Subject: Servo motor for our packaging axis range

Hello,

We supply drives and controls to builders of packaging machines and delta robots, and we need a small AC servo motor to sell with them. It should have a built-in holding brake and an absolute encoder. We expect 10,000 a year.

Each motor runs from our drive: three-phase, up to 480 V, 1.8 A continuous, 5.7 A peak, 950 W. We need 1.25 N m at standstill, 1.1 N m at 6,000 rpm and 3.5 N m peak, with 8,000 rpm as top speed. Rotor inertia with the brake must stay under 0.4 kg cm², and cogging under 0.03 N m, because labels are placed at creep speed. The brake must hold 3 N m with its 24 V off. Position must be known over 4,096 turns after a power cut.

Belts and pinions load the middle of the shaft end with 660 N sideways at 1,000 rpm, or 360 N at 6,000 rpm, plus 80 N along the shaft either way.

The front must fit existing machines and gearboxes:
- 70 mm square flange, 60 j6 collar 2.5 mm high
- M5 screws on the diagonals, on a 75 or 82 mm circle, driven from behind
- shaft end 11 k6 x 23 mm, 4 x 4 x 18 key, M4 centre thread
- M4 earth stud

Motors stand in rows at 80 mm pitch. Allow 125 mm overall height and 230 mm behind the mounting face, connectors included and pointing rearward. Mass should be under 2.7 kg.

Our cables have M23 plugs: eight contacts for phases, earth, brake and winding temperature sensor, and twelve positions for the encoder. Fitters must be able to point each outlet rearward, sideways or forward.

Machines are washed down, at up to 40 °C ambient. We need IP65 for the body, IP54 at the shaft and class F insulation. Service staff must be able to change the encoder with the motor still on the machine.

Regards,
Product management, motion systems

**Design reasoning**

**What the shaft and the drive ask**

1. **Bearing loads.** The 660 N acts 11.5 mm ahead of the mounting face. With bearing centres 19.5 and 133.5 mm behind it, the front bearing carries 660 x 145/114 = 840 N and the rear 180 N. At 360 N the front load is 458 N.

2. **Winding.** The drive fixes the current, so the turns must give the torque. Three coils of 134 turns in series make 402 turns a phase. With an estimated 0.30 mWb per tooth, 1,000 rpm gives 402 x 0.30 mWb x 314 rad/s = 38 V peak a phase, or 46 V rms between terminals. That is 3 x 26.8 V x 1.8 A / 105 rad/s = 1.38 N m cold. Hot magnets should leave about 1.27 N m. Back EMF is 276 V at 6,000 rpm and 368 V at 8,000 rpm, below the 480 V supply.

**Torque without inertia**

3. **Slim rotor.** The stator bore is 30 mm and the stack 35 mm long. A 36 mm bore would give the same torque from a 24 mm stack, but at equal torque the inertia of magnets and core grows with diameter squared, here by 44 %. They and the balancing rings hold about 0.15 of the 0.33 kg cm² estimated with the brake, so some 0.07 would be added and the slack under the 0.4 limit would be gone.

4. **Nine teeth, six poles.** Each tooth carries one coil. A distributed winding would span a pole, about 22 mm at mid-slot against 15 mm for a tooth pitch, and its end turns would cross. They would take length that the brake needs.

5. **Surface magnets.** Six NdFeB magnets lie on a sintered core. Their R8 crowns open the magnetic gap from 0.7 mm at the middle toward the edges, which keeps cogging low (estimate 0.01 N m). A 0.25 mm glass bandage holds them and leaves 0.45 mm of clear gap. At 8,000 rpm each 8.9 g magnet pulls outward with about 76 N, which puts 9 MPa into the bandage; such tape stands hundreds.

**Where the brake and encoder go**

6. **Both sit behind the stator.** A brake ahead of the front bearing would push that bearing back 27.5 mm. Its load would rise to 660 x 145/86.5 = 1,106 N and its life would fall by more than half.

7. **Bearings.** The front is a 6203. With a 9.5 kN rating it lasts (9,500/840)³ million turns, about 24,000 h at 1,000 rpm, and about the same at 360 N and 6,000 rpm. A 6202 would last about half as long. The rear is a 6001, fixed both ways, so shaft growth hardly changes the brake's 0.2 mm gap. The front bearing floats against a wave washer: 72 N/mm x 1.35 mm = 97 N cold, and an estimated 83 N at the least when hot. That barely beats the 80 N pull, so the washer's rate has to be measured before release.

8. **Shaft.** C45 steel. The weakest section is the 10.6 mm grinding relief behind the shaft end: 660 N x 11.5 mm over 117 mm³ is 65 MPa in bending. Peak torque adds 15 MPa of shear. A notch factor of 2 makes the bending 130 MPa, against about 250 MPa endurance for C45, given a 0.4 mm corner radius that isn't in the model yet. Ahead of the front bearing, the lip seal's track is induction hardened to 55 HRC. It is 16.95 mm across, so that the 17 mm bearing passes without scoring it.

9. **Encoder.** A bought 36 mm multiturn unit has a hollow taper shaft, drawn in by an M3 screw from behind. At 1 N m the screw pulls about 1.7 kN. A spring-sheet support stops the body turning and gives along the shaft. All of it is reached under the end cover.

**A 70 mm body that lets keys and screws past**

10. **Three-part body.** Front shield and rear housing are die-cast A380; between them is a 112 mm extruded 6063 tube. A cast tube with 1.5° of draft would change by 2.9 mm a side over that length, nearly the whole 3.25 mm wall at its top. Extrusion also gives straight corner channels for a 4 mm key to the mounting screws.

11. **Four M4 x 142 tie screws** clamp all three from the front. At 1.2 N m each pulls 1.2/(0.2 x 0.004) = 1.5 kN. Screws into the tube's ends would need eight threads in thin lobes.

12. **Stator fit.** The 62.1 mm stack is shrunk into a 62 mm bore. Warming by 70 K takes back about 0.05 mm of the grip.

**Keeping 480 V in and water out**

13. **Insulation.** PPSU liners stand 3 mm out of the slots. Moulded PPS end rings cover their edges, and PPS wedges part neighbouring coils. PPS and PPSU suit the 155 °C of class F.

14. **Seals.** Nine O-rings close the three body joints, connector bases, swivels and lids. In the body joints a 1.5 mm cord sits in 1.15 mm, a 23 % squeeze. The tie screws lie outside the seals. At the shaft, a 17 x 40 x 7 lip seal lies ahead of the front circlip and keeps splash off the shielded bearing.

**Getting the leads past the brake**

15. **Plugged leads.** A ring board joins the coils in star. Two ducts carry phase and sensor leads past the brake, each to a socket. These and the brake's own socket enter windows in the rear housing. Leads threaded blind through the wall could be trapped as the motor closes.

16. **Two M23 elbows** stand side by side on a top pad, 30 mm apart. Each swings from rear round its outer side to front. With the other turned aside, the stops allow 246°.

**Making at 10,000 a year**

- Shield, rear housing, cover: die-cast, with bearing seats, spigots and joint faces machined; all but the shield then painted outside, with seats and joint faces kept bare, since the tube is earthed through its joints.
- Tube: extruded, sawn, bored, painted.
- Laminations: stamped from 0.5 mm M400-50A, 70 a motor.
- End rings, wedges, ducts: injection moulded in PPS-GF40. Liners: die-cut and folded.
- Shaft: turned, keyways milled, seal track induction hardened, track and seats ground. Core halves: pressed and sintered. Balancing rings and spacer: turned.
- Tie screws: cold headed, thread rolled. Ring board: etched from FR5, the heat-resistant form of FR4.
- Bought: bearings, brake, encoder, connectors, magnets, wire, seals, standard hardware.

**Assembly and service**

1. Bond the stack, fit end rings and liners, wind, push in wedges, add sensors, board, ducts and sockets.
2. Shrink the housing over the stator, clocked to its dowel hole.
3. Build the rotor, bandage and balance it, then add the brake's hub and spacer.
4. Fit rear bearing and brake magnet in the rear housing, then enter and clip the rotor.
5. Slide the wound housing over the rotor in a guide, since the magnets pull sideways.
6. Add front bearing, shield, tie screws, wave washer, picked shim, circlip and greased lip seal.
7. Fit connectors and plugs, encoder and cover, then earth stud and key.

To change an encoder, remove four cover screws, its plug, cap, central screw and two support screws. An M4 thread in its bore takes a jack screw. The commutation angle must then be stored in the new unit.

**Check against the brief**

- Torque 1.25, 1.1 and 3.5 N m within 1.8 and 5.7 A: to be tested with the shaft seal fitted, and with winding temperature at 40 °C.
- Top speed 8,000 rpm: to be tested; back EMF leaves room.
- 950 W: met by calculation in continuous duty. 1.1 N m at 6,000 rpm is 691 W, plus about 76 W of hot copper loss and some iron loss. A 3.5 N m peak at speed draws more for a moment, from 2,600 rpm up even before losses; the buyer has to say whether the drive allows it.
- Inertia: estimate 0.33 kg cm², to be tested. Cogging: estimate 0.01 N m, to be tested.
- Brake 3 N m, 24 V: the bought unit is rated for just that. Its maker has to confirm 3 N m for a hot brake, or a stronger one is needed.
- Position over 4,096 turns: met by the encoder's rating.
- Shaft loads: met for strength once the relief behind the shaft end has its 0.4 mm corner radius. The brief sets no life. With continuous 80 N thrust added to the preload at 6,000 rpm, the rear bearing carries about 340 N equivalent and lasts (5,100/340)³ million turns, roughly 9,400 h. It is the weak point. Question to the buyer: is that enough? More would take a larger rear bearing and seat.
- Collar 60 x 2.5 mm, flange 70 mm with slots for both screw circles, shaft end 11 x 23 mm, key 4 x 4 x 18, M4 centre thread and stud: met. The castings' crowned sides are 69.9 mm apart at mid-height, which leaves the tube 3.2 mm thick there. With a 3.9 mm wall they would bulge to 71.4 mm and not enter a close 70 mm pocket. On the 75 mm circle only M5 x 16 screws with 9 mm washers fit. The connector pad closes the two upper key channels behind the tube, so those screws need an L-shaped key.
- Width 70 mm over the flange: met. Height 111 mm of 125: met. Length 209 mm of 230 to the connector noses: met.
- Mass: estimate 2.3 kg, to be weighed.
- M23 connections, with eight power contacts and twelve encoder positions: met. Outlet directions: met for a motor standing alone, missed sideways in a row. At 80 mm pitch an outlet turned sideways would strike the next motor's connector, also on its way from rear to front, so in a row that turn must be made before the motor goes in. Question to the buyer, to be answered before release: must outlets turn sideways within a row?
- IP65 body: to be tested. IP54 at the shaft: to be tested; it would be doubtful under splash without the lip seal. The seal runs on a hardened track, since its lip rubs at 17 mm x π x 8,000 rpm = 7 m/s and would groove plain C45; its drag can use up the 0.02 N m to spare at standstill and has to be measured. If it does, the stack must be longer.
- Class F: materials chosen for it. The ring board is of FR5, rated for 155 °C, since ordinary FR4 is rated for only about 130 °C. Leads and inner plugs are rated for 150 °C; they must be shown to stay below it or give way to 155 °C types. Temperature rise to be tested.
- Encoder change in place: met. Brake and bearings need the motor off the machine, since the tie screws start in the mounting face.

The model has no outlets that can turn sideways within a row. If the buyer needs them, the connectors' places and reach have to be worked out anew for the 80 mm pitch.

design.py (build123d, millimetres) builds the pieces and their assembly, and ends with product, the parts list, where each made piece names the folder of its shop programs. Its other words: bodies: what moves as one, the first standing still; joins: how the copies of a body hold; joints: a tree, each at 0 in the pose drawn; after: joints that move first; holds_by: the pair that keeps a setting, or hand, or load; stops: copies that meet at the end of a range; cables: drawn only; order: each copy with the way it comes from, and how far; show: about six seconds of the product at work; stands: false if it is held, hung or bolted down; mounted: what a wall, door or bench holds; part_of: the larger machine; in_place: wound, tied or threaded where it sits; yearly: how many are made in a year; spec: the ratings, loads, sizes and flows of such a product; drives: what moves each axis; tools: tool points with their payload. Part 1 of 3:

FILE: design.py
"""AC servo motor, 70 mm flange, with holding brake, multiturn encoder and two swivel connectors.

The motor's pieces are built about Z, which points from the flange face to the rear, with Y up.
Names that end in _Z are stations behind the flange face unless they say which piece they belong to.
"""

from functools import cache
from math import atan2, cos, degrees, hypot, radians, sin, sqrt, tan

from build123d import *


# ---------------------------------------------------------------- main stations
FLANGE_T = 8.5
HOUSING_Z, HOUSING_L = 20.5, 112
REAR_Z, REAR_L = HOUSING_Z + HOUSING_L, 41
COVER_Z, COVER_T = REAR_Z + REAR_L, 6

# ---------------------------------------------------------------- body section: (x, y, corner radius)
BODY_H = 69
CROWN = (34.65, 0, 45)  # with the castings' swell the sides stay inside the 70 flange
SHOULDER = (32.4, 23.3, 1.5)
CHANNEL = (23.9, 24.3, 2.5)  # a straight 4 mm key lies in it on either bolt circle
NECK_CHANNEL = (22.9, 22.9, 2.5)  # deeper than the housing's
EAVE = (24.4, 31.2, 1.5)
TOP_EDGE = (18.5, BODY_H / 2, 4)
SWELL = 0.5  # the castings widen by this toward their parting lines
STOCK = 0.5  # cast on every face that is machined

# ---------------------------------------------------------------- flange: IEC 60072 style, 70 square, collar 60 j6
FLANGE, FLANGE_R, FLANGE_DRAFT, FLANGE_CHAMFER = 70, 4, 1.5, 0.5
SHIELD_PARTING_Z, MOUTH_CHAMFER = FLANGE_T - FLANGE_CHAMFER, 0.3  # the flange's rear chamfer is cast, the mouths of its slots and seats are cut
COLLAR_D, COLLAR_H = 60, 2.5
RECESS_D, RECESS_Z, RECESS_CORNER = 53, 1, 0.6
SLOT_W, SLOT_PCDS = 5.5, (75, 82)
HEAD_ROOM_W, HEAD_SEAT_Z = (9.2, 10.4), 8.2  # for ISO 4762 M5: x 16 with an ISO 7092 washer on the inner circle, any length with ISO 7089 on the outer
TIE_R, TIE_ANGLES = 35, (56, 146, 236, 326)
TIE_HOLE_D, TIE_SEAT_D, TIE_SEAT_Z = 4.3, 7.4, 4.5
TIE_L, TIE_THREAD, TIE_SHANK_D = 142, 16, 3.55  # rolled M4 on a pitch-diameter shank
STUD_Z, STUD_SEAT_D, STUD_SEAT_Y, STUD_TOP_Y, STUD_L, STUD_TAP = 9, 10.5, 33.8, 47, 20, 8
STUD_RIM_Y = 34.5  # foot of the chamfer round the stud's seat
MARK_X, MARK_D, MARK_Y = 14, 11, 34.6  # round flat for the earth symbol
POCKET_R, POCKET_Z, POCKET_DRAFT = (22.5, 28.8), 4, 2.1  # cored out from behind
RIB_W, STUD_RIB_W = 2, 5

# ---------------------------------------------------------------- spigots and seals
FRONT_SPIGOT_D, FRONT_SPIGOT_L = 62.5, 5.5
REAR_SPIGOT_D, REAR_SPIGOT_L = 61, 6
COVER_SPIGOT_D, COVER_SPIGOT_L = FRONT_SPIGOT_D, 5
SPIGOT_PLAY, COVER_PLAY, LEAD_IN = 0.04, 0.25, 0.5  # the cover carries no bearing and centres on its O-ring
CORD, GROOVE_W, GROOVE_DEPTH, GROOVE_OFF = 1.5, 2, 1.15, 1.5  # 23 % squeeze
DOWEL_D, DOWEL_L, DOWEL_DEPTH, DOWEL_FIT = 5, 10, 5.5, 0.02  # tight in the housing, sliding in the castings
DOWEL_DRILL_D, DOWEL_DRILL_DEPTH = 4.8, 6.1
EXTRUDED_BORE = 60
LOBE_CORE_D, LOBE_CORE_L, PIN_DRAFT, ROOT_R = 4.6, 16.5, 2.4, 0.6
FREE_LOBE_SHIFT, REAR_CORE_SHIFT = 1, 3  # degrees: away from the mounting screws for the dowels' walls, and back toward the pad's heavy corners

# ---------------------------------------------------------------- bearings: bore, outside, width
FRONT_BEARING, FRONT_BEARING_Z = (17, 40, 12), 13.5  # 6203, floats against the wave washer
REAR_BEARING, REAR_BEARING_Z = (12, 28, 8), 129.5  # 6001, fixed both ways
FRONT_CLIP_Z, FRONT_CLIP_T, FRONT_CLIP_GROOVE = 9.5, 1.75, (42.5, 1.85)  # DIN 472 40
REAR_CLIP_T, REAR_CLIP_GROOVE = 1.2, (29.4, 1.3)  # DIN 472 28
SHAFT_CLIP_T, SHAFT_CLIP_GROOVE = 1, (11.5, 1.1)  # DIN 471 12
FRONT_BORE_PLAY, REAR_BORE_PLAY = 0.02, 0.01  # both H7
WAVE_D, WAVE_T, WAVE_PRELOAD = (33, 39.6), 0.5, 0.3  # 72 N/mm over 1.35 mm: 97 N, more than the rated pull of 80 N
PRELOAD_SHIM_T = 0.5  # picked from 0.1 to 1 after the gap is gauged: 90 to 104 N cold, 83 N at the least hot
BEARING_SHIM_T = 0.2  # picked from 0.1 to 0.5 in steps of 0.05: it leaves the rear outer ring under 0.05 of end play
WAVE_Z = FRONT_CLIP_Z + FRONT_CLIP_T + PRELOAD_SHIM_T
REAR_CLIP_Z = REAR_BEARING_Z - BEARING_SHIM_T - REAR_CLIP_T
SHAFT_SEAL_Z, SHAFT_SEAL_L = 2.2, 7  # lip seal 17 x 40 x 7, between the bore's mouth and the front circlip
TRACK_D, TRACK_END_Z = 16.95, 11  # the seal's track, induction hardened to 55 HRC; the front bearing passes over it with play

# ---------------------------------------------------------------- stator
STACK_Z, SHEET_T, SHEETS = 43, 0.5, 70
STACK_L = SHEETS * SHEET_T
STATOR_D, STATOR_SHRINK, STATOR_BORE = 62, 0.1, 30  # heat takes 0.05 of the shrink and tolerances 0.03; the rest holds 60 N m
TEETH, FIRST_TOOTH = 9, 82
TOOTH_PITCH = 360 / TEETH
TOOTH_W, TOOTH_X, YOKE_X, YOKE_Y = 6, 16.3, 26.5, 7.5
SLOT_GAP, TIP_T, SLOT_R = 2.2, 0.8, 0.5
PEG_R, PEG_D, PEG_L = 27.5, 2, 2.5
PEG_SLOT_W, PEG_SLOT_L = 2.1, 2.6  # radial slots: their flanks centre and clock the end ring, their length takes up its shrinkage
# For 480 V every way from the winding to iron or housing, through air or along a seam, is 3 mm or more.
LINER_T, LINER_OVER = 0.25, 3
INSULATOR_D, INSULATOR_BORE, MOULD_DRAFT = 60.6, 30.4, 0.6
BRIDGE_T, BRIDGE_R, FLANGE_H, BOARD_SEAT_H, RIM_H, RIM_T = 3.8, 0.5, 8.5, 11, 15.5, 0.8  # heights over the stack's face
CORING_R, CORING_D, CORING_FLOOR = 28.1, 2.2, 1.2
COIL_X, COIL_BUILD, END_TURN_H = (17.8, 25.8), (2.3, 5.2), 8
WEDGE_WEB, WEDGE_PLAY, WEDGE_OVER = 1.2, 0.15, 7.5
TERMINAL_X, TERMINAL_Y, TERMINAL_D, TERMINAL_L, TERMINAL_DEPTH, TERMINAL_FIT = 27.7, 2.6, 1, 8, 3, 0.01  # the pins' barbs hold them
TAIL_D, WRAP_H = 0.45, 1.5
BOARD_Z, BOARD_D, BOARD_BORE, BOARD_T = STACK_Z + STACK_L + BOARD_SEAT_H, 58.4, 30.6, 1.6
BOARD_PEG_D, BOARD_PEG_HOLE, TERMINAL_HOLE, PHASE_HOLE = 1.4, 1.5, 1.3, 1.2
SENSOR, SENSOR_R, SENSOR_TEETH = (3.4, 6, 2.4), 20, (7, 6, 5)  # one bead on a coil of each phase
SENSOR_HOLE, SENSOR_HOLE_R = 3.6, 22.5

# ---------------------------------------------------------------- lead ducts and inner plugs
SOCKET_ANGLES = {"phase": FIRST_TOOTH - TOOTH_PITCH / 2, "sensor": FIRST_TOOTH - 1.5 * TOOTH_PITCH, "brake": FIRST_TOOTH - 2.5 * TOOTH_PITCH}
SOCKET_KEYS = {"phase": 0, "sensor": -2, "brake": 2}  # no plug enters another's socket
SOCKET_R, SOCKET_T, SOCKET_W, SOCKET_L, SOCKET_CORNER, WAY_PITCH = 25.2, 4, 10, 20, 1.3, 3
SOCKET_Z, SOCKET_HELD, SOCKET_DEPTH, PLUG_L = REAR_Z - 15, 8.5, 7, 7
DUCT_FLOOR, DUCT_WALL, DUCT_OPEN, DUCT_FOOT = 0.8, 1.2, 7.5, 2  # the floor starts above the leads' bend
DUCT_SHUT_OFF, DUCT_WINDOW_W = 5, SOCKET_W + 0.3  # degrees by which both ends of the trough lean, where the mould's halves shut on each other
DUCT_PEG_R, DUCT_PEG_Y = SOCKET_R + SOCKET_T / 2, 2.2
DUCT_PADS = {"U": (24.2, 2.7), "V": (19.6, 0), "W": (24.2, -2.7)}  # on the board, out from the axis and across the phase duct

# ---------------------------------------------------------------- shaft: end 11 k6 x 23, DIN 332-D M4, key DIN 6885 A
END_D, END_L, END_CHAMFER = 11, 23, 0.8
CENTRE_D, CENTRE_THREAD = (4.3, 6.7), 10  # depths
KEY_W, KEY_DEPTH, KEY_L, KEY_Z, KEY_ANGLE = 4, 2.5, 18, -11.5, 210
SEAT_FIT, CORE_FIT, KEY_FIT = 0.01, 0.03, 0.02  # k6 under the bearings, s6 in the reamed core, keyways P9
ABUTMENT_D, CORE_SEAT_D, WAIST_D, SHAFT_END_Z = 21, 15, 14.5, 141
RELIEF_W, RELIEF_DEPTH = 1.1, 0.2
TAPER_D, TAPER_L, TAPER_THREAD = 6.5, 4.5, 11  # 1:3 socket and M3 for the encoder

# ---------------------------------------------------------------- rotor
POLES, CORE_AF, CORE_D, CORE_L = 6, 21, 25, STACK_L / 2  # two halves: a sintered wall of 3 is no higher than 24
MAGNET_W, MAGNET_R, MAGNET_CROWN, BANDAGE_T = 11, 14.3, 8, 0.25
MAGNET_SIDE_PLAY, MAGNET_END_PLAY = 0.1, 0.2
RING_D, RING_T, RING_PLAY, EDGE = 26, 3, 0.04, 0.3  # the brass rings are bonded: heat would loosen a press fit
RING_BORE = CORE_SEAT_D + CORE_FIT + RING_PLAY

# ---------------------------------------------------------------- brake, drawn released
BRAKE_D, BRAKE_BORE, BRAKE_L, BRAKE_GAP = 44, 20, 22, 0.2
BRAKE_Z = REAR_Z - REAR_SPIGOT_L - BRAKE_L
BRAKE_COIL = (14.5, 19.5, 11)
BRAKE_SCREW_R, BRAKE_ANGLES = 18.5, (120, 240, 0)
ARMATURE_T, FLEXURE_T, HUB_FLANGE_T, HUB_L, HUB_PLAY = 2.3, 0.3, 2.7, 24, 0.03
HUB_Z = BRAKE_Z - BRAKE_GAP - ARMATURE_T - FLEXURE_T - HUB_FLANGE_T
RIVET_R, RIVET_D, RIVET_HEAD, RIVET_GRIP = 16.5, 2, (3.6, 0.6), 1.5
HUB_KEY_L, HUB_KEY_Z = 20, HUB_Z + HUB_L / 2  # 16 x 1.5 of flank: 24 MPa at 3.5 N m
SHIM_T = 0.3  # each picked from 0.1 to 0.5: the first sets the brake's gap, the second closes up to the circlip
SPACER_D, SPACER_BORE, SPACER_L = 16, 12.1, REAR_BEARING_Z - HUB_Z - HUB_L - SHIM_T

# ---------------------------------------------------------------- rear housing, z from its joint face
PAD_X, PAD_Y, RAMP_L = 29.4, 37, 13.5
PORT_X, PORT_Z, PORT_D = 15, 27.5, 18
ROOM_D, ROOM_DRAFT, FLOOR_D, FLOOR_Z = 62, 1.5, 55.4, -1.5  # encoder room
NAVE_D, NAVE_BORE, NAVE_Z, BOSS_W = 34, 24, 7, 8  # bearing hub and screw bosses
POST_R, POST_ANGLES, POST_Z, POST_TIP_R = 24.5, (90, 270), 4, 20.5
POST_FACE_R, POST_FACE_D = 23.5, 12  # spot face on each post
EARTH_R, EARTH_ANGLE = 22.5, 305
WINDOW_PLAY, WINDOW_CORNER, WINDOW_LEAD_IN, WINDOW_END_Z = 0.6, 1.5, 0.7, 2  # the three sockets pass the wall
TIE_LEAD, TIE_TAP, COVER_TAP = 5, 16, 6.2
BASE_TAP, BASE_DRILL = 4.2, 4.9  # drilled flat, to leave a wall over the cover's seal
COVER_SCREW = (29, 19.5)
COVER_INSET, COVER_NOTCH, COVER_NOTCH_R = 0.6, (31.3, 20.3), 6.5  # the side lobes are cast down to the screws' seats
COVER_WALL, COVER_SEAT_Z = 2.5, 2.8
PRY_W, PRY_H, PRY_X = 6, 1, 32.6  # a notch for a blade in each side, outside the seal

# ---------------------------------------------------------------- encoder
ENCODER_D, ENCODER_L, ENCODER_Z = 36, 31, REAR_Z + 12.5
ENCODER_SCREW_L, ENCODER_SCREW_SEAT = 30, 16.5  # the central screw, from the encoder's face
CAP_D, CAP_T = 9, 1.5
SUPPORT_T, SUPPORT_W, SUPPORT_RING = 0.3, 7, (12.5, 17)
SUPPORT_RISE, SUPPORT_ARM_L, SUPPORT_PAD_L = 7, 11, 4  # the ring floats 1 over the brake's screws and 1.2 under the encoder
SUPPORT_LEG_R, SUPPORT_ARM_R = 19.3, 18.3
PLUG_Y, PLUG_Z, PLUG_PITCH = 14, 161, 1.25

# ---------------------------------------------------------------- M23 connectors, z up from the pad, nose toward +y
BASE_W, BASE_PITCH, BASE_SEAT_H, BASE_H = 25.7, 19.8, 4.5, 8
SWIVEL_D, SWIVEL_BORE = 19, 15
SWIVEL_H, SWIVEL_SEAL_H, SWIVEL_RING_H = 15, 11.2, 13.4
SWIVEL_TRACK, SWIVEL_RANGE = 270, (-33, 213)  # the unit turns 270 degrees; the neighbour, turned aside, leaves it 246
SHELL_W, SHELL_H, LID_T, LID_EAR_T, LID_SCREW = 26, 36.5, 2.5, 0.9, (10.6, -2)
BARREL_Z, BARREL_R, CHEEK_H = 10, 3.5, (3.5, 7)
MOUTH_D, MOUTH_Y, MOUTH_L, LID_SPIGOT_L, LID_SEAL_Z = 17, -1, 4, 3, -1.6  # under the lid
NOSE_H, NOSE_D, NOSE_BORE, NOSE_Y, NOSE_L = 23.5, 23, 19, 34, 15  # thread M23 x 1
INSERT_Y, INSERT_L, PIN_Y, PIN_L = 26, 12, 24, 22
PIN_COLLAR_Y, PIN_COLLAR_L, BARREL_L = 32, 1.5, 11
THROAT_D, SHROUD_Y = 16, 19  # the power insert reaches 5 past the crimp barrels: 6 mm from a phase to the shell
EARTH_SPRING_Y, EARTH_SPRING_W, EARTH_SPRING_T = 28, 3, 0.3
LOOM_D, LOOM_SHARE, LOOM_TIE_AT = 5.4, 0.33, (0, 0, 2)  # in the swivel the leads are tied tight round the earth lead, at this share of their pins' spread
POWER_PINS = {"U": (-5.2, 1.5), "V": (0, 5.5), "W": (5.2, 1.5), "PE": (0, 0)}
AUX_PINS = {"T1": (5.2, -3.3), "T2": (1.9, -5.6), "B+": (-1.9, -5.6), "B-": (-5.2, -3.3)}

ON_FLOOR = (Align.CENTER, Align.CENTER, Align.MIN)


# ================================================================ outlines
def polar(r, angle):
    return r * cos(radians(angle)), r * sin(radians(angle))


def turned_by(point, angle):
    return polar(hypot(*point[:2]), degrees(atan2(point[1], point[0])) + angle) + tuple(point[2:])


def outline(corners, z=0, grow=0):
    """A sketch at height z through corners (x, y) or (x, y, radius), grown all round."""
    with BuildSketch(Plane.XY.offset(z)) as sketch:
        Polygon(*[corner[:2] for corner in corners], align=None)
        for x, y, *radius in corners:
            if any(radius):
                fillet(sketch.vertices().sort_by_distance((x, y, 0))[0], *radius)
        if grow:
            offset(amount=grow)
    return sketch.sketch


def profile(points):
    """A half section through points (r, z) or (r, z, radius), to be revolved about Z."""
    return Plane.XZ * outline(points)


def band(r0, r1, z0, z1):
    return profile([(r0, z0), (r1, z0), (r1, z1), (r0, z1)])


def bush(bore, d, length, edge):
    """The half section of a ring with all four edges chamfered."""
    with BuildSketch(Plane.XZ) as sketch:
        with Locations(((d + bore) / 4, length / 2)):
            Rectangle((d - bore) / 2, length)
        chamfer(sketch.vertices(), edge)
    return sketch.sketch


def four_ways(quarter):
    """The corners of the first quadrant, from the crown up, mirrored all round."""
    half = [CROWN, *quarter, *[(-x, y, r) for x, y, r in quarter[::-1]]]
    return half + [(-x, -y, r) for x, y, r in half]


BODY = four_ways([SHOULDER, CHANNEL, EAVE, TOP_EDGE])
NECK = four_ways([SHOULDER, NECK_CHANNEL, EAVE, TOP_EDGE])
TIES = [polar(TIE_R, a) for a in TIE_ANGLES]
FREE_LOBES = [polar(TIE_R, 180 - a - FREE_LOBE_SHIFT) for a in TIE_ANGLES]
FRONT_DOWEL, REAR_DOWEL = FREE_LOBES[::2]
REAR_CORES = [p if p == REAR_DOWEL else turned_by(p, REAR_CORE_SHIFT) for p in FREE_LOBES]
SLOT_ANGLES = (45, 135, 225, 315)
BRAKE_SCREWS = [polar(BRAKE_SCREW_R, a) for a in BRAKE_ANGLES]
POSTS = [polar(POST_R, a) for a in POST_ANGLES]
EARTH = polar(EARTH_R, EARTH_ANGLE)
COVER_SCREWS, COVER_NOTCHES = ([(i * x, j * y) for i, j in ((1, 1), (-1, 1), (-1, -1), (1, -1))] for x, y in (COVER_SCREW, COVER_NOTCH))
PORTS = (PORT_X, -PORT_X)  # power, feedback
BASE_SCREWS = [(x + i * BASE_PITCH / 2, PORT_Z + j * BASE_PITCH / 2) for x in PORTS for i in (1, -1) for j in (-1, 1)]
TOOTH_ANGLES = [FIRST_TOOTH + k * TOOTH_PITCH for k in range(TEETH)]
PHASE_PADS = {phase: turned_by(pad, SOCKET_ANGLES["phase"]) for phase, pad in DUCT_PADS.items()}
SIGNAL_PINS = [polar(5.8, 110 + 40 * k) for k in range(9)] + [polar(2.1, 90 + 120 * k) for k in range(3)]


def spigot(d, length, z, way, play=SPIGOT_PLAY):
    """A spigot from its tip to its shoulder at z; way is the side on which it stands."""
    r = (d - play) / 2
    return [(r - LEAD_IN, z + way * length), (r, z + way * (length - LEAD_IN)), (r, z)]


def cast_spigot(d, length, z, way):
    """The same as cast: with stock, draft and a root radius."""
    r, tip, root = d / 2 + STOCK, z + way * (length + STOCK), z + way * STOCK
    return profile([(0, tip), (r - 0.25, tip), (r + 0.05, root, ROOT_R), (r + 1, root), (r + 1, z), (0, z)])


def seal_groove(d, z, way):
    """Root radius and the two walls of the O-ring groove in that spigot."""
    return d / 2 - GROOVE_DEPTH, *sorted((z + way * GROOVE_OFF, z + way * (GROOVE_OFF + GROOVE_W)))


def drilled(d, tap_d, tap_depth, depth):
    """The half section of a blind tapped hole that goes down from z = 0, with the drill's point."""
    return profile([(0, 0), (0, -depth - 0.3 * d), (d / 2, -depth), (d / 2, -tap_depth), (tap_d / 2, -tap_depth), (tap_d / 2, 0)])


@cache
def tapped_hole(size, depth):
    """A blind metric hole, drilled two pitches deeper than it is tapped."""
    with BuildPart() as hole:
        revolve(drilled(size - PITCH[size], size, depth, depth + 2 * PITCH[size]), Axis.Z)
    return hole.part


def dowel_hole(fit):
    """Drilled flat and reamed, down from z = 0."""
    with BuildPart() as hole:
        for d, depth in ((DOWEL_DRILL_D, DOWEL_DRILL_DEPTH), (DOWEL_D + fit, DOWEL_DEPTH)):
            with Locations((0, 0, -depth)):
                Cylinder(d / 2, depth, align=ON_FLOOR)
    return hole.part


def core_pin(d, root, tip):
    """A die's pin along Z, d across at its root, with draft."""
    with BuildPart() as pin:
        revolve(profile([(0, root), (d / 2, root), (d / 2 - abs(tip - root) * tan(radians(PIN_DRAFT)), tip), (0, tip)]), Axis.Z)
    return pin.part


PITCH = {2: 0.4, 2.5: 0.45, 3: 0.5, 4: 0.7}
FROM_FRONT, FROM_TOP = Rot(180, 0, 0), Rot(-90, 0, 0)  # turn a hole or screw that points down to enter from there

# ================================================================ front shield
SHIELD_END_Z = HOUSING_Z + FRONT_SPIGOT_L
SHIELD_BORE_R = (FRONT_BEARING[1] + FRONT_BORE_PLAY) / 2
SHIELD_SPIGOT = spigot(FRONT_SPIGOT_D, FRONT_SPIGOT_L, HOUSING_Z, 1)
SHIELD_GROOVE = seal_groove(FRONT_SPIGOT_D, HOUSING_Z, 1)
SHIELD_COLLAR = [(COLLAR_D / 2 - LEAD_IN, -COLLAR_H), (COLLAR_D / 2, LEAD_IN - COLLAR_H), (COLLAR_D / 2, 0)]
SHIELD_BORE = [
    (RECESS_D / 2 + 0.3, -COLLAR_H), (RECESS_D / 2, 0.3 - COLLAR_H), (RECESS_D / 2, RECESS_Z - RECESS_CORNER), (RECESS_D / 2 - RECESS_CORNER, RECESS_Z),
    (SHIELD_BORE_R + 0.3, RECESS_Z), (SHIELD_BORE_R, RECESS_Z + 1),
    (SHIELD_BORE_R, SHIELD_END_Z - LEAD_IN), (SHIELD_BORE_R + LEAD_IN, SHIELD_END_Z),
]


def mounting_slots(z, width):
    """A sketch at height z of the four slots on the diagonals."""
    with BuildSketch(Plane.XY.offset(z)) as slots:
        with PolarLocations(sum(SLOT_PCDS) / 4, 4, SLOT_ANGLES[0]):
            SlotCenterToCenter((SLOT_PCDS[1] - SLOT_PCDS[0]) / 2, width)
    return slots.sketch


def shield_pockets():
    """Four pockets between hub and spigot; the wide rib on top takes the earth stud."""
    end = SHIELD_END_Z + STOCK
    with BuildPart() as pockets:
        with BuildSketch(Plane.XY.offset(end)):
            Circle(POCKET_R[1])
            Circle(POCKET_R[0], mode=Mode.SUBTRACT)
            Rectangle(FLANGE, RIB_W, mode=Mode.SUBTRACT)
            Rectangle(RIB_W, FLANGE, mode=Mode.SUBTRACT)
            Rectangle(STUD_RIB_W, FLANGE, align=(Align.CENTER, Align.MIN), mode=Mode.SUBTRACT)
            fillet(vertices(), 2)
        extrude(amount=POCKET_Z - end, taper=POCKET_DRAFT)
        fillet(pockets.edges().group_by(Axis.Z)[0], 0.8)
    return pockets.part


@cache
def front_shield_casting():
    """As it leaves the die, which parts at the foot of the flange's rear chamfer."""
    face, tip, end, parting = -STOCK, -COLLAR_H - STOCK, SHIELD_END_Z + STOCK, SHIELD_PARTING_Z
    with BuildPart() as casting:
        with BuildSketch(Plane.XY.offset(parting)):
            RectangleRounded(FLANGE, FLANGE, FLANGE_R)
        extrude(amount=face - parting, taper=FLANGE_DRAFT)
        chamfer(casting.faces().sort_by(Axis.Z)[0].edges(), FLANGE_CHAMFER + STOCK)
        with BuildSketch(Plane.XY.offset(parting)):
            RectangleRounded(FLANGE, FLANGE, FLANGE_R)
        extrude(amount=FLANGE_CHAMFER, taper=45)
        loft([outline(NECK, parting, SWELL), outline(NECK, HOUSING_Z + STOCK)], ruled=True)
        # collar and spigot
        revolve(cast_spigot(COLLAR_D, COLLAR_H, 0, -1), Axis.Z)
        revolve(cast_spigot(FRONT_SPIGOT_D, FRONT_SPIGOT_L, HOUSING_Z, 1), Axis.Z)
        # recess and bore, cored from both sides
        r, floor = RECESS_D / 2 - STOCK, RECESS_Z - STOCK
        revolve(profile([(0, tip), (r + 0.2, tip), (r - 0.2, floor, ROOT_R), (SHIELD_BORE_R - 0.4, floor), (SHIELD_BORE_R - 1, parting),
                         (SHIELD_BORE_R - 0.25, end), (0, end)]), Axis.Z, mode=Mode.SUBTRACT)
        add(shield_pockets(), mode=Mode.SUBTRACT)
        # leads of the mounting slots, cored from both sides
        for side in (face, FLANGE_T):
            extrude(mounting_slots(parting, SLOT_W - 3 * STOCK), side - parting, taper=-3.3, mode=Mode.SUBTRACT)
        # cored tie holes, and a cored hole in each free lobe
        with Locations(*TIES):
            add(core_pin(TIE_SEAT_D - STOCK, face, TIE_SEAT_Z - STOCK), mode=Mode.SUBTRACT)
            add(core_pin(TIE_HOLE_D - STOCK, TIE_SEAT_Z - STOCK, parting), mode=Mode.SUBTRACT)
            add(core_pin(TIE_HOLE_D - 0.3, HOUSING_Z + STOCK, parting), mode=Mode.SUBTRACT)
        with Locations(*FREE_LOBES):
            add(core_pin(LOBE_CORE_D, HOUSING_Z + STOCK, HOUSING_Z - LOBE_CORE_L), mode=Mode.SUBTRACT)
    return casting.part


def make_front_shield():
    with BuildPart() as shield:
        add(front_shield_casting())
        # turned all round
        revolve(profile([(0, -9), (50, -9), (50, 0), *SHIELD_COLLAR[::-1], *SHIELD_BORE, *SHIELD_SPIGOT, (50, HOUSING_Z), (50, 30), (0, 30)]), Axis.Z, mode=Mode.SUBTRACT)
        revolve(band(SHIELD_GROOVE[0], 40, *SHIELD_GROOVE[1:]), Axis.Z, mode=Mode.SUBTRACT)
        revolve(band(0, FRONT_CLIP_GROOVE[0] / 2, FRONT_CLIP_Z, FRONT_CLIP_Z + FRONT_CLIP_GROOVE[1]), Axis.Z, mode=Mode.SUBTRACT)
        # mounting slots, and room for the screws' heads
        extrude(mounting_slots(0, SLOT_W), FLANGE_T, mode=Mode.SUBTRACT)
        with BuildSketch(Plane.XY.offset(HEAD_SEAT_Z)):
            for circle, width in zip(SLOT_PCDS, HEAD_ROOM_W):
                with PolarLocations(circle / 2 + width, 4, SLOT_ANGLES[0]):
                    SlotCenterToCenter(2 * width, width)
        extrude(amount=HOUSING_Z - HEAD_SEAT_Z, mode=Mode.SUBTRACT)
        # tie screws and dowel
        with Locations(*TIES):
            Cylinder(TIE_SEAT_D / 2, TIE_SEAT_Z, align=ON_FLOOR, mode=Mode.SUBTRACT)
            Cylinder(TIE_HOLE_D / 2, HOUSING_Z, align=ON_FLOOR, mode=Mode.SUBTRACT)
        with Locations((*FRONT_DOWEL, HOUSING_Z)):
            add(dowel_hole(DOWEL_FIT), mode=Mode.SUBTRACT)
        # broken edges: the counterbores, and the slots at both ends
        with Locations(*TIES):
            Cone(TIE_SEAT_D / 2 + MOUTH_CHAMFER, TIE_SEAT_D / 2, MOUTH_CHAMFER, align=ON_FLOOR, mode=Mode.SUBTRACT)
        for z, way in ((0, 1), (HEAD_SEAT_Z, -1)):
            extrude(mounting_slots(z, SLOT_W + 2 * MOUTH_CHAMFER), way * MOUTH_CHAMFER, taper=45, mode=Mode.SUBTRACT)
        # earth stud and the flat beside it
        with Locations(Pos(0, STUD_SEAT_Y, STUD_Z) * FROM_TOP):
            Cylinder(STUD_SEAT_D / 2, 2, align=ON_FLOOR, mode=Mode.SUBTRACT)
            add(tapped_hole(4, STUD_TAP), mode=Mode.SUBTRACT)
        with Locations(Pos(0, STUD_RIM_Y, STUD_Z) * FROM_TOP):
            Cone(STUD_SEAT_D / 2, STUD_SEAT_D / 2 + 1, 1, align=ON_FLOOR, mode=Mode.SUBTRACT)
        with Locations(Pos(MARK_X, MARK_Y, STUD_Z) * FROM_TOP):
            Cylinder(MARK_D / 2, 2, align=ON_FLOOR, mode=Mode.SUBTRACT)
    return shield.part


# ================================================================ housing
STACK_FRONT, STACK_REAR = STACK_Z - HOUSING_Z, STACK_Z + STACK_L - HOUSING_Z
HOUSING_BORE = [
    (FRONT_SPIGOT_D / 2 + 0.35, 0), (FRONT_SPIGOT_D / 2, 1), (FRONT_SPIGOT_D / 2, STACK_FRONT - 2),
    (STATOR_D / 2, STACK_FRONT - 1), (STATOR_D / 2, STACK_REAR), (REAR_SPIGOT_D / 2, STACK_REAR),
    (REAR_SPIGOT_D / 2, HOUSING_L - 1), (REAR_SPIGOT_D / 2 + 0.35, HOUSING_L),
]


def make_housing():
    with BuildPart() as housing:
        extrude(outline(BODY), HOUSING_L)
        with Locations(*TIES, *FREE_LOBES):
            Cylinder(TIE_HOLE_D / 2, HOUSING_L, align=ON_FLOOR, mode=Mode.SUBTRACT)
        revolve(profile([(0, 0), *HOUSING_BORE, (0, HOUSING_L)]), Axis.Z, mode=Mode.SUBTRACT)
        with Locations(Pos(*FRONT_DOWEL) * FROM_FRONT, Pos(*REAR_DOWEL, HOUSING_L)):
            add(dowel_hole(-DOWEL_FIT), mode=Mode.SUBTRACT)
    return housing.part


# ================================================================ rear housing
SEAT_R, SEAT_Z = (REAR_BEARING[1] + REAR_BORE_PLAY) / 2, REAR_BEARING_Z - REAR_Z
SEAT_END = SEAT_Z + REAR_BEARING[2]
REAR_CLIP_WALLS = (REAR_CLIP_Z - REAR_Z, REAR_CLIP_Z - REAR_Z + REAR_CLIP_GROOVE[1])
REAR_SPIGOT = spigot(REAR_SPIGOT_D, REAR_SPIGOT_L, 0, -1)
REAR_GROOVE = seal_groove(REAR_SPIGOT_D, 0, -1)
REAR_SEAT = [(SEAT_R + LEAD_IN, -REAR_SPIGOT_L), (SEAT_R, LEAD_IN - REAR_SPIGOT_L), (SEAT_R, SEAT_END), (NAVE_BORE / 2, SEAT_END), (NAVE_BORE / 2, NAVE_Z)]
REAR_MOUTH = [(COVER_SPIGOT_D / 2 + 0.35, REAR_L), (COVER_SPIGOT_D / 2, REAR_L - 1), (COVER_SPIGOT_D / 2, REAR_L - COVER_SPIGOT_L - 0.5), (ROOM_D / 2 - 0.5, REAR_L - COVER_SPIGOT_L - 2)]


def pad_section(z, x, top, flat, eave):
    return outline([(x, 22), (x, eave), (flat, top), (-flat, top), (-x, eave), (-x, 22)], z)


@cache
def encoder_room():
    """The core that forms the inside of the rear housing, with its hub and bosses."""
    end, ledge = REAR_L + STOCK, FLOOR_Z + 5
    with BuildPart() as room:
        revolve(profile([(0, end), (ROOM_D / 2, end), (ROOM_D / 2 - (end - ledge) * tan(radians(ROOM_DRAFT)), ledge, 1.5), (FLOOR_D / 2 + 0.1, FLOOR_Z + 2.2, 1), (FLOOR_D / 2, FLOOR_Z, ROOT_R),
                         (NAVE_D / 2 + 1.3, FLOOR_Z), (NAVE_D / 2 + 0.5, FLOOR_Z + 0.8), (NAVE_D / 2, NAVE_Z), (0, NAVE_Z)]), Axis.Z)
        for angles, reach, top in ((BRAKE_ANGLES, (SEAT_R, BRAKE_SCREW_R), NAVE_Z), ((EARTH_ANGLE,), (SEAT_R, EARTH_R), NAVE_Z), (POST_ANGLES, (POST_TIP_R, ROOM_D / 2), POST_Z + STOCK)):
            for width, height, taper in ((BOSS_W, top - FLOOR_Z, 3), (BOSS_W + 2 * ROOT_R, ROOT_R + 0.1, 45)):
                with BuildSketch(Plane.XY.offset(FLOOR_Z)):
                    for angle in angles:
                        with Locations(polar(sum(reach) / 2, angle)):
                            SlotCenterToCenter(reach[1] - reach[0], width, rotation=angle)
                extrude(amount=height, taper=taper, mode=Mode.SUBTRACT)
    return room.part


@cache
def port_cores():
    """The two pins that form the connectors' ports."""
    with BuildPart() as pins:
        with Locations(*[Pos(x, PAD_Y, PORT_Z) * FROM_TOP * Rot(0, 0, 90) for x in PORTS]):
            add(core_pin(PORT_D + 0.25, 3, -24))
    return pins.part


@cache
def rear_housing_outside():
    """What the die's front half forms; it parts at the rear face."""
    face, tip, end, top = -STOCK, -REAR_SPIGOT_L - STOCK, REAR_L + STOCK, PAD_Y + STOCK
    with BuildPart() as outside:
        loft([outline(BODY, face, -0.05), outline(BODY, end, SWELL)], ruled=True)
        loft([pad_section(face, CHANNEL[0] - 0.2, TOP_EDGE[1] - 0.3, TOP_EDGE[0], EAVE[1] - 0.4),
              pad_section(RAMP_L, PAD_X, top - 0.2, PAD_X - 1.1, PAD_Y - 0.9),
              pad_section(end, PAD_X + 0.4, top + 0.2, PAD_X - 0.7, PAD_Y - 0.5)], ruled=True)
        revolve(cast_spigot(REAR_SPIGOT_D, REAR_SPIGOT_L, 0, -1), Axis.Z)
        revolve(profile([(0, tip), (SEAT_R - 0.3, tip), (SEAT_R - 0.9, SEAT_END - STOCK, ROOT_R), (NAVE_BORE / 2 - 0.4, SEAT_END - STOCK),
                         (NAVE_BORE / 2 - 0.7, NAVE_Z), (0, NAVE_Z)]), Axis.Z, mode=Mode.SUBTRACT)
        with Locations(*TIES):
            add(core_pin(LOBE_CORE_D, face, TIE_LEAD), mode=Mode.SUBTRACT)
            add(core_pin(3.2, TIE_LEAD, TIE_TAP + 1), mode=Mode.SUBTRACT)
        with Locations(*REAR_CORES):
            add(core_pin(LOBE_CORE_D, face, LOBE_CORE_L), mode=Mode.SUBTRACT)
    return outside.part


@cache
def rear_housing_casting():
    with BuildPart() as casting:
        add(rear_housing_outside())
        add(port_cores(), mode=Mode.SUBTRACT)
        add(encoder_room(), mode=Mode.SUBTRACT)
    return casting.part


def window():
    """The way of one socket through the wall, with its lead-in."""
    with BuildPart() as way:
        for grow, depth, taper in ((0, REAR_SPIGOT_L + WINDOW_END_Z, 0), (WINDOW_LEAD_IN, WINDOW_LEAD_IN, 45)):
            with BuildSketch(Plane.XY.offset(-REAR_SPIGOT_L)):
                with Locations((SOCKET_R, 0)):
                    RectangleRounded(SOCKET_T + WINDOW_PLAY + 2 * grow, SOCKET_W + WINDOW_PLAY + 2 * grow, WINDOW_CORNER + grow)
            extrude(amount=depth, taper=taper)
    return way.part


def make_rear_housing():
    with BuildPart() as rear:
        add(rear_housing_casting())
        # turned from both ends
        revolve(profile([(0, -9), (50, -9), (50, 0), *REAR_SPIGOT[::-1], *REAR_SEAT, (0, NAVE_Z)]), Axis.Z, mode=Mode.SUBTRACT)
        revolve(band(REAR_GROOVE[0], 40, *REAR_GROOVE[1:]), Axis.Z, mode=Mode.SUBTRACT)
        revolve(band(0, REAR_CLIP_GROOVE[0] / 2, *REAR_CLIP_WALLS), Axis.Z, mode=Mode.SUBTRACT)
        revolve(profile([(0, 45), (50, 45), (50, REAR_L), *REAR_MOUTH, (0, REAR_MOUTH[-1][1])]), Axis.Z, mode=Mode.SUBTRACT)
        # connector pad
        with Locations(Pos(0, PAD_Y, PORT_Z) * FROM_TOP):
            Box(70, 40, 2, align=ON_FLOOR, mode=Mode.SUBTRACT)
        with Locations(*[Pos(x, PAD_Y, z) * FROM_TOP for x, z in BASE_SCREWS]):
            for d, depth in ((2.5, BASE_TAP), (2.5 - PITCH[2.5], BASE_DRILL)):
                Cylinder(d / 2, depth, align=(Align.CENTER, Align.CENTER, Align.MAX), mode=Mode.SUBTRACT)
        # tie screws, dowel and cover screws
        with Locations(*[Pos(*p) * FROM_FRONT for p in TIES]):
            add(tapped_hole(4, TIE_TAP), mode=Mode.SUBTRACT)
        with Locations(Pos(*REAR_DOWEL) * FROM_FRONT):
            add(dowel_hole(DOWEL_FIT), mode=Mode.SUBTRACT)
        with Locations(*[(*p, REAR_L) for p in COVER_SCREWS]):
            add(tapped_hole(3, COVER_TAP), mode=Mode.SUBTRACT)
        # seats of the encoder's support
        with Locations(*[(*polar(POST_FACE_R, a), POST_Z) for a in POST_ANGLES]):
            Cylinder(POST_FACE_D / 2, 2 * STOCK, align=ON_FLOOR, mode=Mode.SUBTRACT)
        # through the wall: brake screws, encoder screws, earth screw and the sockets
        for points, d in ((BRAKE_SCREWS, 3.4), (POSTS, 3), ([EARTH], 4)):
            with Locations(*[(*p, -REAR_SPIGOT_L) for p in points]):
                Cylinder(d / 2, NAVE_Z + REAR_SPIGOT_L, align=ON_FLOOR, mode=Mode.SUBTRACT)
        with Locations(*[Rot(0, 0, a) for a in SOCKET_ANGLES.values()]):
            add(window(), mode=Mode.SUBTRACT)
    return rear.part


# ================================================================ end cover
COVER_SPIGOT = spigot(COVER_SPIGOT_D, COVER_SPIGOT_L, 0, -1, COVER_PLAY)
COVER_GROOVE = seal_groove(COVER_SPIGOT_D, 0, -1)


def cover_notch():
    with BuildPart() as notch:
        revolve(profile([(0, COVER_SEAT_Z), (COVER_NOTCH_R, COVER_SEAT_Z, ROOT_R), (COVER_NOTCH_R + 0.4, COVER_T + 1), (0, COVER_T + 1)]), Axis.Z)
    return notch.part


def pry_notches():
    with BuildPart() as notches:
        with BuildSketch(Plane.XY.offset(-STOCK)):
            with PolarLocations(PRY_X + PRY_W / 2, 2):
                RectangleRounded(PRY_W, PRY_W + 0.2, 1)
        extrude(amount=STOCK + PRY_H, taper=5)
    return notches.part


@cache
def cover_casting():
    face, tip = -STOCK, -COVER_SPIGOT_L - STOCK
    with BuildPart() as casting:
        loft([outline(BODY, face, 0.3 - COVER_INSET), outline(BODY, COVER_T, -COVER_INSET)], ruled=True)
        fillet(casting.faces().sort_by(Axis.Z)[-1].edges(), 0.6)
        with Locations(*COVER_NOTCHES):
            add(cover_notch(), mode=Mode.SUBTRACT)
        revolve(cast_spigot(COVER_SPIGOT_D, COVER_SPIGOT_L, 0, -1), Axis.Z)
        with BuildSketch(Plane.XY.offset(tip)):
            Circle(COVER_GROOVE[0] - 1.8)
        extrude(amount=COVER_T - COVER_WALL - tip, taper=4, mode=Mode.SUBTRACT)
        fillet(casting.faces().filter_by(Plane.XY).sort_by(Axis.Z)[-2].edges(), 1.5)
        add(pry_notches(), mode=Mode.SUBTRACT)
    return casting.part


def make_cover():
    with BuildPart() as cover:
        add(cover_casting())
        revolve(profile([(0, -9), (50, -9), (50, 0), *COVER_SPIGOT[::-1], (0, -COVER_SPIGOT_L)]), Axis.Z, mode=Mode.SUBTRACT)
        revolve(band(COVER_GROOVE[0], 40, *COVER_GROOVE[1:]), Axis.Z, mode=Mode.SUBTRACT)
        with Locations(*COVER_SCREWS):
            Hole(3.4 / 2)
    return cover.part


# ================================================================ tie screw
TIE_HEAD, TIE_KEY, TIE_SOCKET = [(TIE_SHANK_D / 2, 0), (3.5, 0), (3.5, 3.6), (3.1, 4), (0, 4)], 3, 2.2


def make_tie_screw():
    """Head to ISO 4762 M4; it passes through shield and housing into the rear housing."""
    with BuildPart() as screw:
        revolve(profile([(0, -TIE_L), (TIE_SHANK_D / 2 - 0.2, -TIE_L), (2, 0.45 - TIE_L), (2, TIE_THREAD - TIE_L), (TIE_SHANK_D / 2, TIE_THREAD - TIE_L), *TIE_HEAD]), Axis.Z)
        with BuildSketch(Plane.XY.offset(TIE_HEAD[-1][1])):
            RegularPolygon(TIE_KEY / 2, 6, major_radius=False)
        extrude(amount=-TIE_SOCKET, mode=Mode.SUBTRACT)
    return screw.part


# ================================================================ shaft and rotor
END_R, FRONT_SEAT_R, CORE_SEAT_R, REAR_SEAT_R = (END_D + SEAT_FIT) / 2, (FRONT_BEARING[0] + SEAT_FIT) / 2, (CORE_SEAT_D + CORE_FIT) / 2, (REAR_BEARING[0] + SEAT_FIT) / 2
ABUTMENT_Z = (FRONT_BEARING_Z + FRONT_BEARING[2], STACK_Z - RING_T)
CORE_SEAT_END = STACK_Z + STACK_L + RING_T + 0.5
SHAFT_CLIP_Z = REAR_BEARING_Z + REAR_BEARING[2] + SHIM_T
SHAFT_GROOVES = [  # root radius, from, to: four grinding reliefs and the circlip groove
    (END_D / 2 - RELIEF_DEPTH, -2 * RELIEF_W, 0),
    (FRONT_BEARING[0] / 2 - RELIEF_DEPTH, ABUTMENT_Z[0] - RELIEF_W, ABUTMENT_Z[0]),
    (CORE_SEAT_D / 2 - RELIEF_DEPTH, ABUTMENT_Z[1], ABUTMENT_Z[1] + RELIEF_W),
    (REAR_BEARING[0] / 2 - RELIEF_DEPTH, HUB_Z, HUB_Z + RELIEF_W),
    (SHAFT_CLIP_GROOVE[0] / 2, SHAFT_CLIP_Z, SHAFT_CLIP_Z + SHAFT_CLIP_GROOVE[1]),
]
SHAFT_TAPER = [(TAPER_D / 2 + 0.3, SHAFT_END_Z), (TAPER_D / 2 - 0.1, SHAFT_END_Z - 0.6), (TAPER_D / 2 - TAPER_L / 6, SHAFT_END_Z - TAPER_L)]


def shaft_front(stock=0):
    """The outside from the tip to the abutment, with stock on the ground seats."""
    return [
        (END_R - END_CHAMFER, -END_L), (END_R + stock, END_CHAMFER + stock - END_L), (END_R + stock, 0),
        (TRACK_D / 2 - END_CHAMFER, 0), (TRACK_D / 2 + stock, END_CHAMFER + stock), (TRACK_D / 2 + stock, TRACK_END_Z),
        (FRONT_SEAT_R + stock, TRACK_END_Z + 0.5), (FRONT_SEAT_R + stock, ABUTMENT_Z[0]),
        (ABUTMENT_D / 2 - 0.2, ABUTMENT_Z[0]), (ABUTMENT_D / 2, ABUTMENT_Z[0] + 0.2),
    ]


def shaft_rear(stock=0):
    """The outside from the encoder end to the abutment."""
    return [
        (REAR_SEAT_R - LEAD_IN, SHAFT_END_Z), (REAR_SEAT_R + stock, SHAFT_END_Z - LEAD_IN - stock), (REAR_SEAT_R + stock, HUB_Z),
        (WAIST_D / 2 - 0.2, HUB_Z), (WAIST_D / 2, HUB_Z - 0.2), (WAIST_D / 2, CORE_SEAT_END + 1.5),
        (CORE_SEAT_R + stock, CORE_SEAT_END - 3 * stock), (CORE_SEAT_R + stock, ABUTMENT_Z[1]),
        (ABUTMENT_D / 2 - 0.2, ABUTMENT_Z[1]), (ABUTMENT_D / 2, ABUTMENT_Z[1] - 0.2),
    ]


KEYWAYS = ((KEY_Z, KEY_L, END_D / 2 - KEY_DEPTH), (HUB_KEY_Z, HUB_KEY_L, REAR_BEARING[0] / 2 - KEY_DEPTH))  # middle, length, floor


def make_shaft():
    with BuildPart() as shaft:
        revolve(profile([(0, -END_L), *shaft_front(), *shaft_rear()[::-1], *SHAFT_TAPER, (0, SHAFT_END_Z - TAPER_L)]), Axis.Z)
        for root, start, end in SHAFT_GROOVES:
            revolve(band(root, 12, start, end), Axis.Z, mode=Mode.SUBTRACT)
        # centre hole in the tip, and the encoder's thread behind its taper
        sink = (CENTRE_D[1] - CENTRE_D[0]) / 2 / tan(radians(30))
        revolve(profile([(0, -END_L), (CENTRE_D[1] / 2, -END_L), (CENTRE_D[0] / 2, sink - END_L), (0, CENTRE_D[1] / 2 / tan(radians(30)) - END_L)]), Axis.Z, mode=Mode.SUBTRACT)
        with Locations(Pos(0, 0, -END_L) * FROM_FRONT):
            add(tapped_hole(4, CENTRE_THREAD), mode=Mode.SUBTRACT)
        with Locations((0, 0, SHAFT_END_Z)):
            add(tapped_hole(3, TAPER_THREAD), mode=Mode.SUBTRACT)
        for z, length, floor in KEYWAYS:
            with BuildSketch(Plane.YZ.offset(floor)):
                with Locations((0, z)):
                    SlotOverall(length - KEY_FIT, KEY_W - KEY_FIT, rotation=90)
            extrude(amount=KEY_W, mode=Mode.SUBTRACT)
    return shaft.part


def core_section():
    """Six flats for the magnets, with a rib between each two that holds them to 0.05 either way."""
    with BuildSketch() as section:
        Circle(CORE_D / 2)
        with PolarLocations(CORE_AF / 2, POLES):
            Rectangle(CORE_D, MAGNET_W + MAGNET_SIDE_PLAY, align=(Align.MIN, Align.CENTER), mode=Mode.SUBTRACT)
    return section.sketch


def make_rotor_core():
    with BuildPart() as core:
        extrude(core_section(), CORE_L)
        r = CORE_SEAT_D / 2
        revolve(profile([(0, 0), (r + LEAD_IN, 0), (r, LEAD_IN), (r, CORE_L - LEAD_IN), (r + LEAD_IN, CORE_L), (0, CORE_L)]), Axis.Z, mode=Mode.SUBTRACT)
    return core.part


def make_balancing_ring():
    with BuildPart() as ring:
        revolve(bush(RING_BORE, RING_D, RING_T, EDGE), Axis.Z)
    return ring.part


def make_spacer():
    with BuildPart() as spacer:
        revolve(bush(SPACER_BORE, SPACER_D, SPACER_L, EDGE), Axis.Z)
    return spacer.part


def make_magnet():
    """Crowned, so that the air gap grows from 0.7 at its middle to 1.8 at its edges: cogging is 0.01 N m from peak to peak, under 1 % of rated."""
    with BuildPart() as magnet:
        with BuildSketch():
            with Locations((MAGNET_R - MAGNET_CROWN, 0)):
                Circle(MAGNET_CROWN)
            with Locations((CORE_AF / 2, 0)):
                Rectangle(MAGNET_R, MAGNET_W, align=(Align.MIN, Align.CENTER), mode=Mode.INTERSECT)
        extrude(amount=STACK_L - MAGNET_END_PLAY)
    return magnet.part


def make_bandage():
    """Wound tight, it lies on the crowns and runs straight from one to the next."""
    with BuildPart() as bandage:
        with BuildSketch(mode=Mode.PRIVATE) as centres:
            RegularPolygon(MAGNET_R - MAGNET_CROWN, POLES)
        with BuildSketch():
            offset(centres.sketch, MAGNET_CROWN + BANDAGE_T, mode=Mode.ADD)
            offset(centres.sketch, MAGNET_CROWN, mode=Mode.SUBTRACT)
        extrude(amount=STACK_L - MAGNET_END_PLAY)
    return bandage.part

# ================================================================ stator
# One side of a slot, about the slot's own middle line along +x: under the tooth's tip, up the tooth, along the yoke.
TIP = (STATOR_BORE / 2 + TIP_T, -SLOT_GAP / 2)
SLOT_WALL = [turned_by(p, -TOOTH_PITCH / 2) for p in ((TOOTH_X, TOOTH_W / 2), (YOKE_X, TOOTH_W / 2), (YOKE_X, YOKE_Y))]


def both_walls(side):
    return side + [(x, -y, *rest) for x, y, *rest in side[::-1]]


SLOT = both_walls([(STATOR_BORE / 2 - 1.5, TIP[1], 0.4), (*TIP, 0.3), *[(*p, SLOT_R) for p in SLOT_WALL]])
LINER = both_walls([TIP, *SLOT_WALL])
WOUND_W = TOOTH_W + 2 * LINER_T
TERMINALS = [[turned_by((TERMINAL_X, y), k * TOOTH_PITCH) for y in (-TERMINAL_Y, TERMINAL_Y)] for k in range(TEETH)]  # start, finish


def make_lamination():
    with BuildPart() as lamination:
        with BuildSketch():
            Circle((STATOR_D + STATOR_SHRINK) / 2)
            Circle(STATOR_BORE / 2, mode=Mode.SUBTRACT)
            with PolarLocations(0, TEETH, TOOTH_PITCH / 2):
                add(outline(SLOT), mode=Mode.SUBTRACT)
            with PolarLocations(PEG_R, TEETH):
                SlotOverall(PEG_SLOT_L, PEG_SLOT_W, mode=Mode.SUBTRACT)
        extrude(amount=SHEET_T)
    return lamination.part


def make_slot_liner():
    with BuildPart() as liner:
        with BuildSketch():
            with BuildLine():
                FilletPolyline(*LINER, radius=SLOT_R)
                offset(amount=LINER_T, side=Side.LEFT)
            make_face()
        extrude(amount=STACK_L + 2 * LINER_OVER, dir=(0, 0, 1))
    return liner.part


def make_slot_wedge():
    """Its head shuts the slot on the liner's lips; its web stands between the two phases."""
    side, half = WOUND_W / 2 + WEDGE_PLAY, radians(TOOTH_PITCH / 2)
    head = [turned_by(p, -TOOTH_PITCH / 2) for p in ((TOOTH_X + LINER_T, side), (COIL_X[0], side))]
    root = (COIL_X[0] - WEDGE_WEB / 2 * sin(half)) / cos(half)
    end = SLOT_WALL[-1][0] - LINER_T - 2 * WEDGE_PLAY
    with BuildPart() as wedge:
        extrude(outline(both_walls([(TIP[0] + LINER_T + WEDGE_PLAY, TIP[1]), *head, (root, -WEDGE_WEB / 2), (end, -WEDGE_WEB / 2)])), STACK_L + 2 * WEDGE_OVER, dir=(0, 0, 1))
    return wedge.part


def make_insulator():
    """One ring for all nine teeth: the end turns lie on its bridges, between its flanges, and its rim stands between the terminals and the housing."""
    r, nose, back, lean = INSULATOR_D / 2, INSULATOR_BORE / 2, YOKE_X - LINER_T, tan(radians(MOULD_DRAFT))
    top = r - (RIM_H - LINER_OVER) * lean
    with BuildPart() as insulator:
        # plate with the stack's outline, as high as the liners stand out
        with BuildSketch():
            Circle(r)
            Circle(nose, mode=Mode.SUBTRACT)
            with PolarLocations(0, TEETH, TOOTH_PITCH / 2):
                add(outline(SLOT), mode=Mode.SUBTRACT)
        extrude(amount=LINER_OVER)
        # outer flange and rim
        revolve(profile([(0, LINER_OVER), (r, LINER_OVER), (top, RIM_H), (top - RIM_T, RIM_H), (top - RIM_T - (RIM_H - FLANGE_H) * lean, FLANGE_H), (0, FLANGE_H)]), Axis.Z)
        corners = [turned_by((back, y), k * TOOTH_PITCH) for k in range(TEETH) for y in (0.05 - YOKE_Y, YOKE_Y - 0.05)]
        extrude(outline(corners, LINER_OVER), FLANGE_H - LINER_OVER, dir=(0, 0, 1), taper=-MOULD_DRAFT, mode=Mode.SUBTRACT)
        # bridges, which cover the liners' cut edges and round them off for the wire
        with BuildPart(mode=Mode.PRIVATE) as bridge:
            with BuildSketch(Plane.YZ.offset(TOOTH_X + SLOT_R)) as section:
                with Locations((0, LINER_OVER)):
                    Rectangle(WOUND_W, BRIDGE_T - LINER_OVER, align=(Align.CENTER, Align.MIN))
                fillet(section.vertices().group_by(Axis.Y)[-1], BRIDGE_R)
            extrude(amount=YOKE_X - TOOTH_X - SLOT_R)
        with PolarLocations(0, TEETH):
            add(bridge.part)
        # inner flanges
        with BuildSketch(Plane.XY.offset(LINER_OVER)):
            with PolarLocations((nose + 0.1 + COIL_X[0]) / 2, TEETH):
                RectangleRounded(COIL_X[0] - nose - 0.1, WOUND_W + 0.1, 0.4)
        extrude(amount=FLANGE_H - LINER_OVER, taper=MOULD_DRAFT)
        # cored out between each pair of terminals
        with Locations((0, 0, CORING_FLOOR)):
            with PolarLocations(CORING_R, TEETH):
                Cone(CORING_D / 2 - 0.1, CORING_D / 2, FLANGE_H - CORING_FLOOR, align=ON_FLOOR, mode=Mode.SUBTRACT)
        # seats for the board, holes for the terminals, and three pegs that centre and clock the ring on the stack
        with BuildSketch(Plane.XY.offset(FLANGE_H)):
            with PolarLocations(top - 1.4, TEETH, TOOTH_PITCH / 2):
                RectangleRounded(2.2, 3, 0.4)
        extrude(amount=BOARD_SEAT_H - FLANGE_H)
        with Locations(*[(*p, FLANGE_H - TERMINAL_DEPTH) for p in sum(TERMINALS, [])]):
            Cylinder((TERMINAL_D - TERMINAL_FIT) / 2, TERMINAL_DEPTH, align=ON_FLOOR, mode=Mode.SUBTRACT)
        with Locations((0, 0, -PEG_L)):
            with PolarLocations(PEG_R, 3):
                Cone(PEG_D / 2 - 0.08, PEG_D / 2, PEG_L, align=ON_FLOOR)
    return insulator.part


def make_terminal():
    with BuildPart() as terminal:
        Cylinder(TERMINAL_D / 2, TERMINAL_L, align=ON_FLOOR)
        chamfer(terminal.edges().filter_by(GeomType.CIRCLE), 0.25)
    return terminal.part


def make_coil():
    """134 turns of 0.425 mm wire, about the middle of the stack; both ends cross the flange and are wrapped round their terminals."""
    turn_top, tail_x, tail_z = STACK_L / 2 + END_TURN_H, COIL_X[1] - TAIL_D, STACK_L / 2 + FLANGE_H + WRAP_H / 2
    with BuildPart() as coil:
        for x, build in zip(COIL_X, COIL_BUILD):
            with BuildSketch(Plane.YZ.offset(x)):
                RectangleRounded(WOUND_W + 2 * build, 2 * turn_top, 3.4)
        loft(ruled=True)
        Box(2 * YOKE_X, WOUND_W, STACK_L + 2 * BRIDGE_T, mode=Mode.SUBTRACT)
        for x, y in TERMINALS[0]:
            with BuildSketch(Plane.XZ.offset(-y)):
                with BuildLine():
                    FilletPolyline((tail_x, turn_top - 1), (tail_x, tail_z), (x, tail_z), radius=TAIL_D)
                trace(line_width=TAIL_D)
            extrude(amount=TAIL_D / 2, both=True)
            with Locations((x, y, tail_z)):
                Cylinder(TERMINAL_D / 2 + TAIL_D, WRAP_H)
                Cylinder(TERMINAL_D / 2, WRAP_H, mode=Mode.SUBTRACT)
    return coil.part


COIL_PADS = [[turned_by(p, FIRST_TOOTH) for p in pair] for pair in TERMINALS]
DUCTS = ("phase", "sensor")
BOARD_PEGS = [turned_by((DUCT_PEG_R, y), SOCKET_ANGLES[name]) for name in DUCTS for y in (-DUCT_PEG_Y, DUCT_PEG_Y)]
SENSOR_AT = polar(SENSOR_HOLE_R, SOCKET_ANGLES["sensor"])


def make_ring_board():
    with BuildPart() as board:
        with BuildSketch():
            Circle(BOARD_D / 2)
            Circle(BOARD_BORE / 2, mode=Mode.SUBTRACT)
            for points, d in ((sum(COIL_PADS, []), TERMINAL_HOLE), (PHASE_PADS.values(), PHASE_HOLE), (BOARD_PEGS, BOARD_PEG_HOLE), ([SENSOR_AT], SENSOR_HOLE)):
                with Locations(*points):
                    Circle(d / 2, mode=Mode.SUBTRACT)
        extrude(amount=BOARD_T)
    return board.part


def make_thermistor():
    """One bead of the three, in its two insulating sleeves."""
    with BuildPart() as thermistor:
        Box(*SENSOR, align=ON_FLOOR)
        fillet(thermistor.edges().filter_by(Axis.Y), 0.8)
    return thermistor.part


# ================================================================ lead ducts and inner plugs
DUCT_Z = BOARD_Z + BOARD_T
DUCT_STOP, DUCT_L = SOCKET_Z - DUCT_Z, SOCKET_Z + SOCKET_HELD - DUCT_Z
DUCT_ENDS = (Plane(Pos(SOCKET_R - SOCKET_T / 2, 0, DUCT_OPEN) * Rot(0, DUCT_SHUT_OFF, 0)), Plane(Pos(DUCT_PEG_R, 0, DUCT_L) * Rot(0, -DUCT_SHUT_OFF, 0)))  # at the window, at the socket
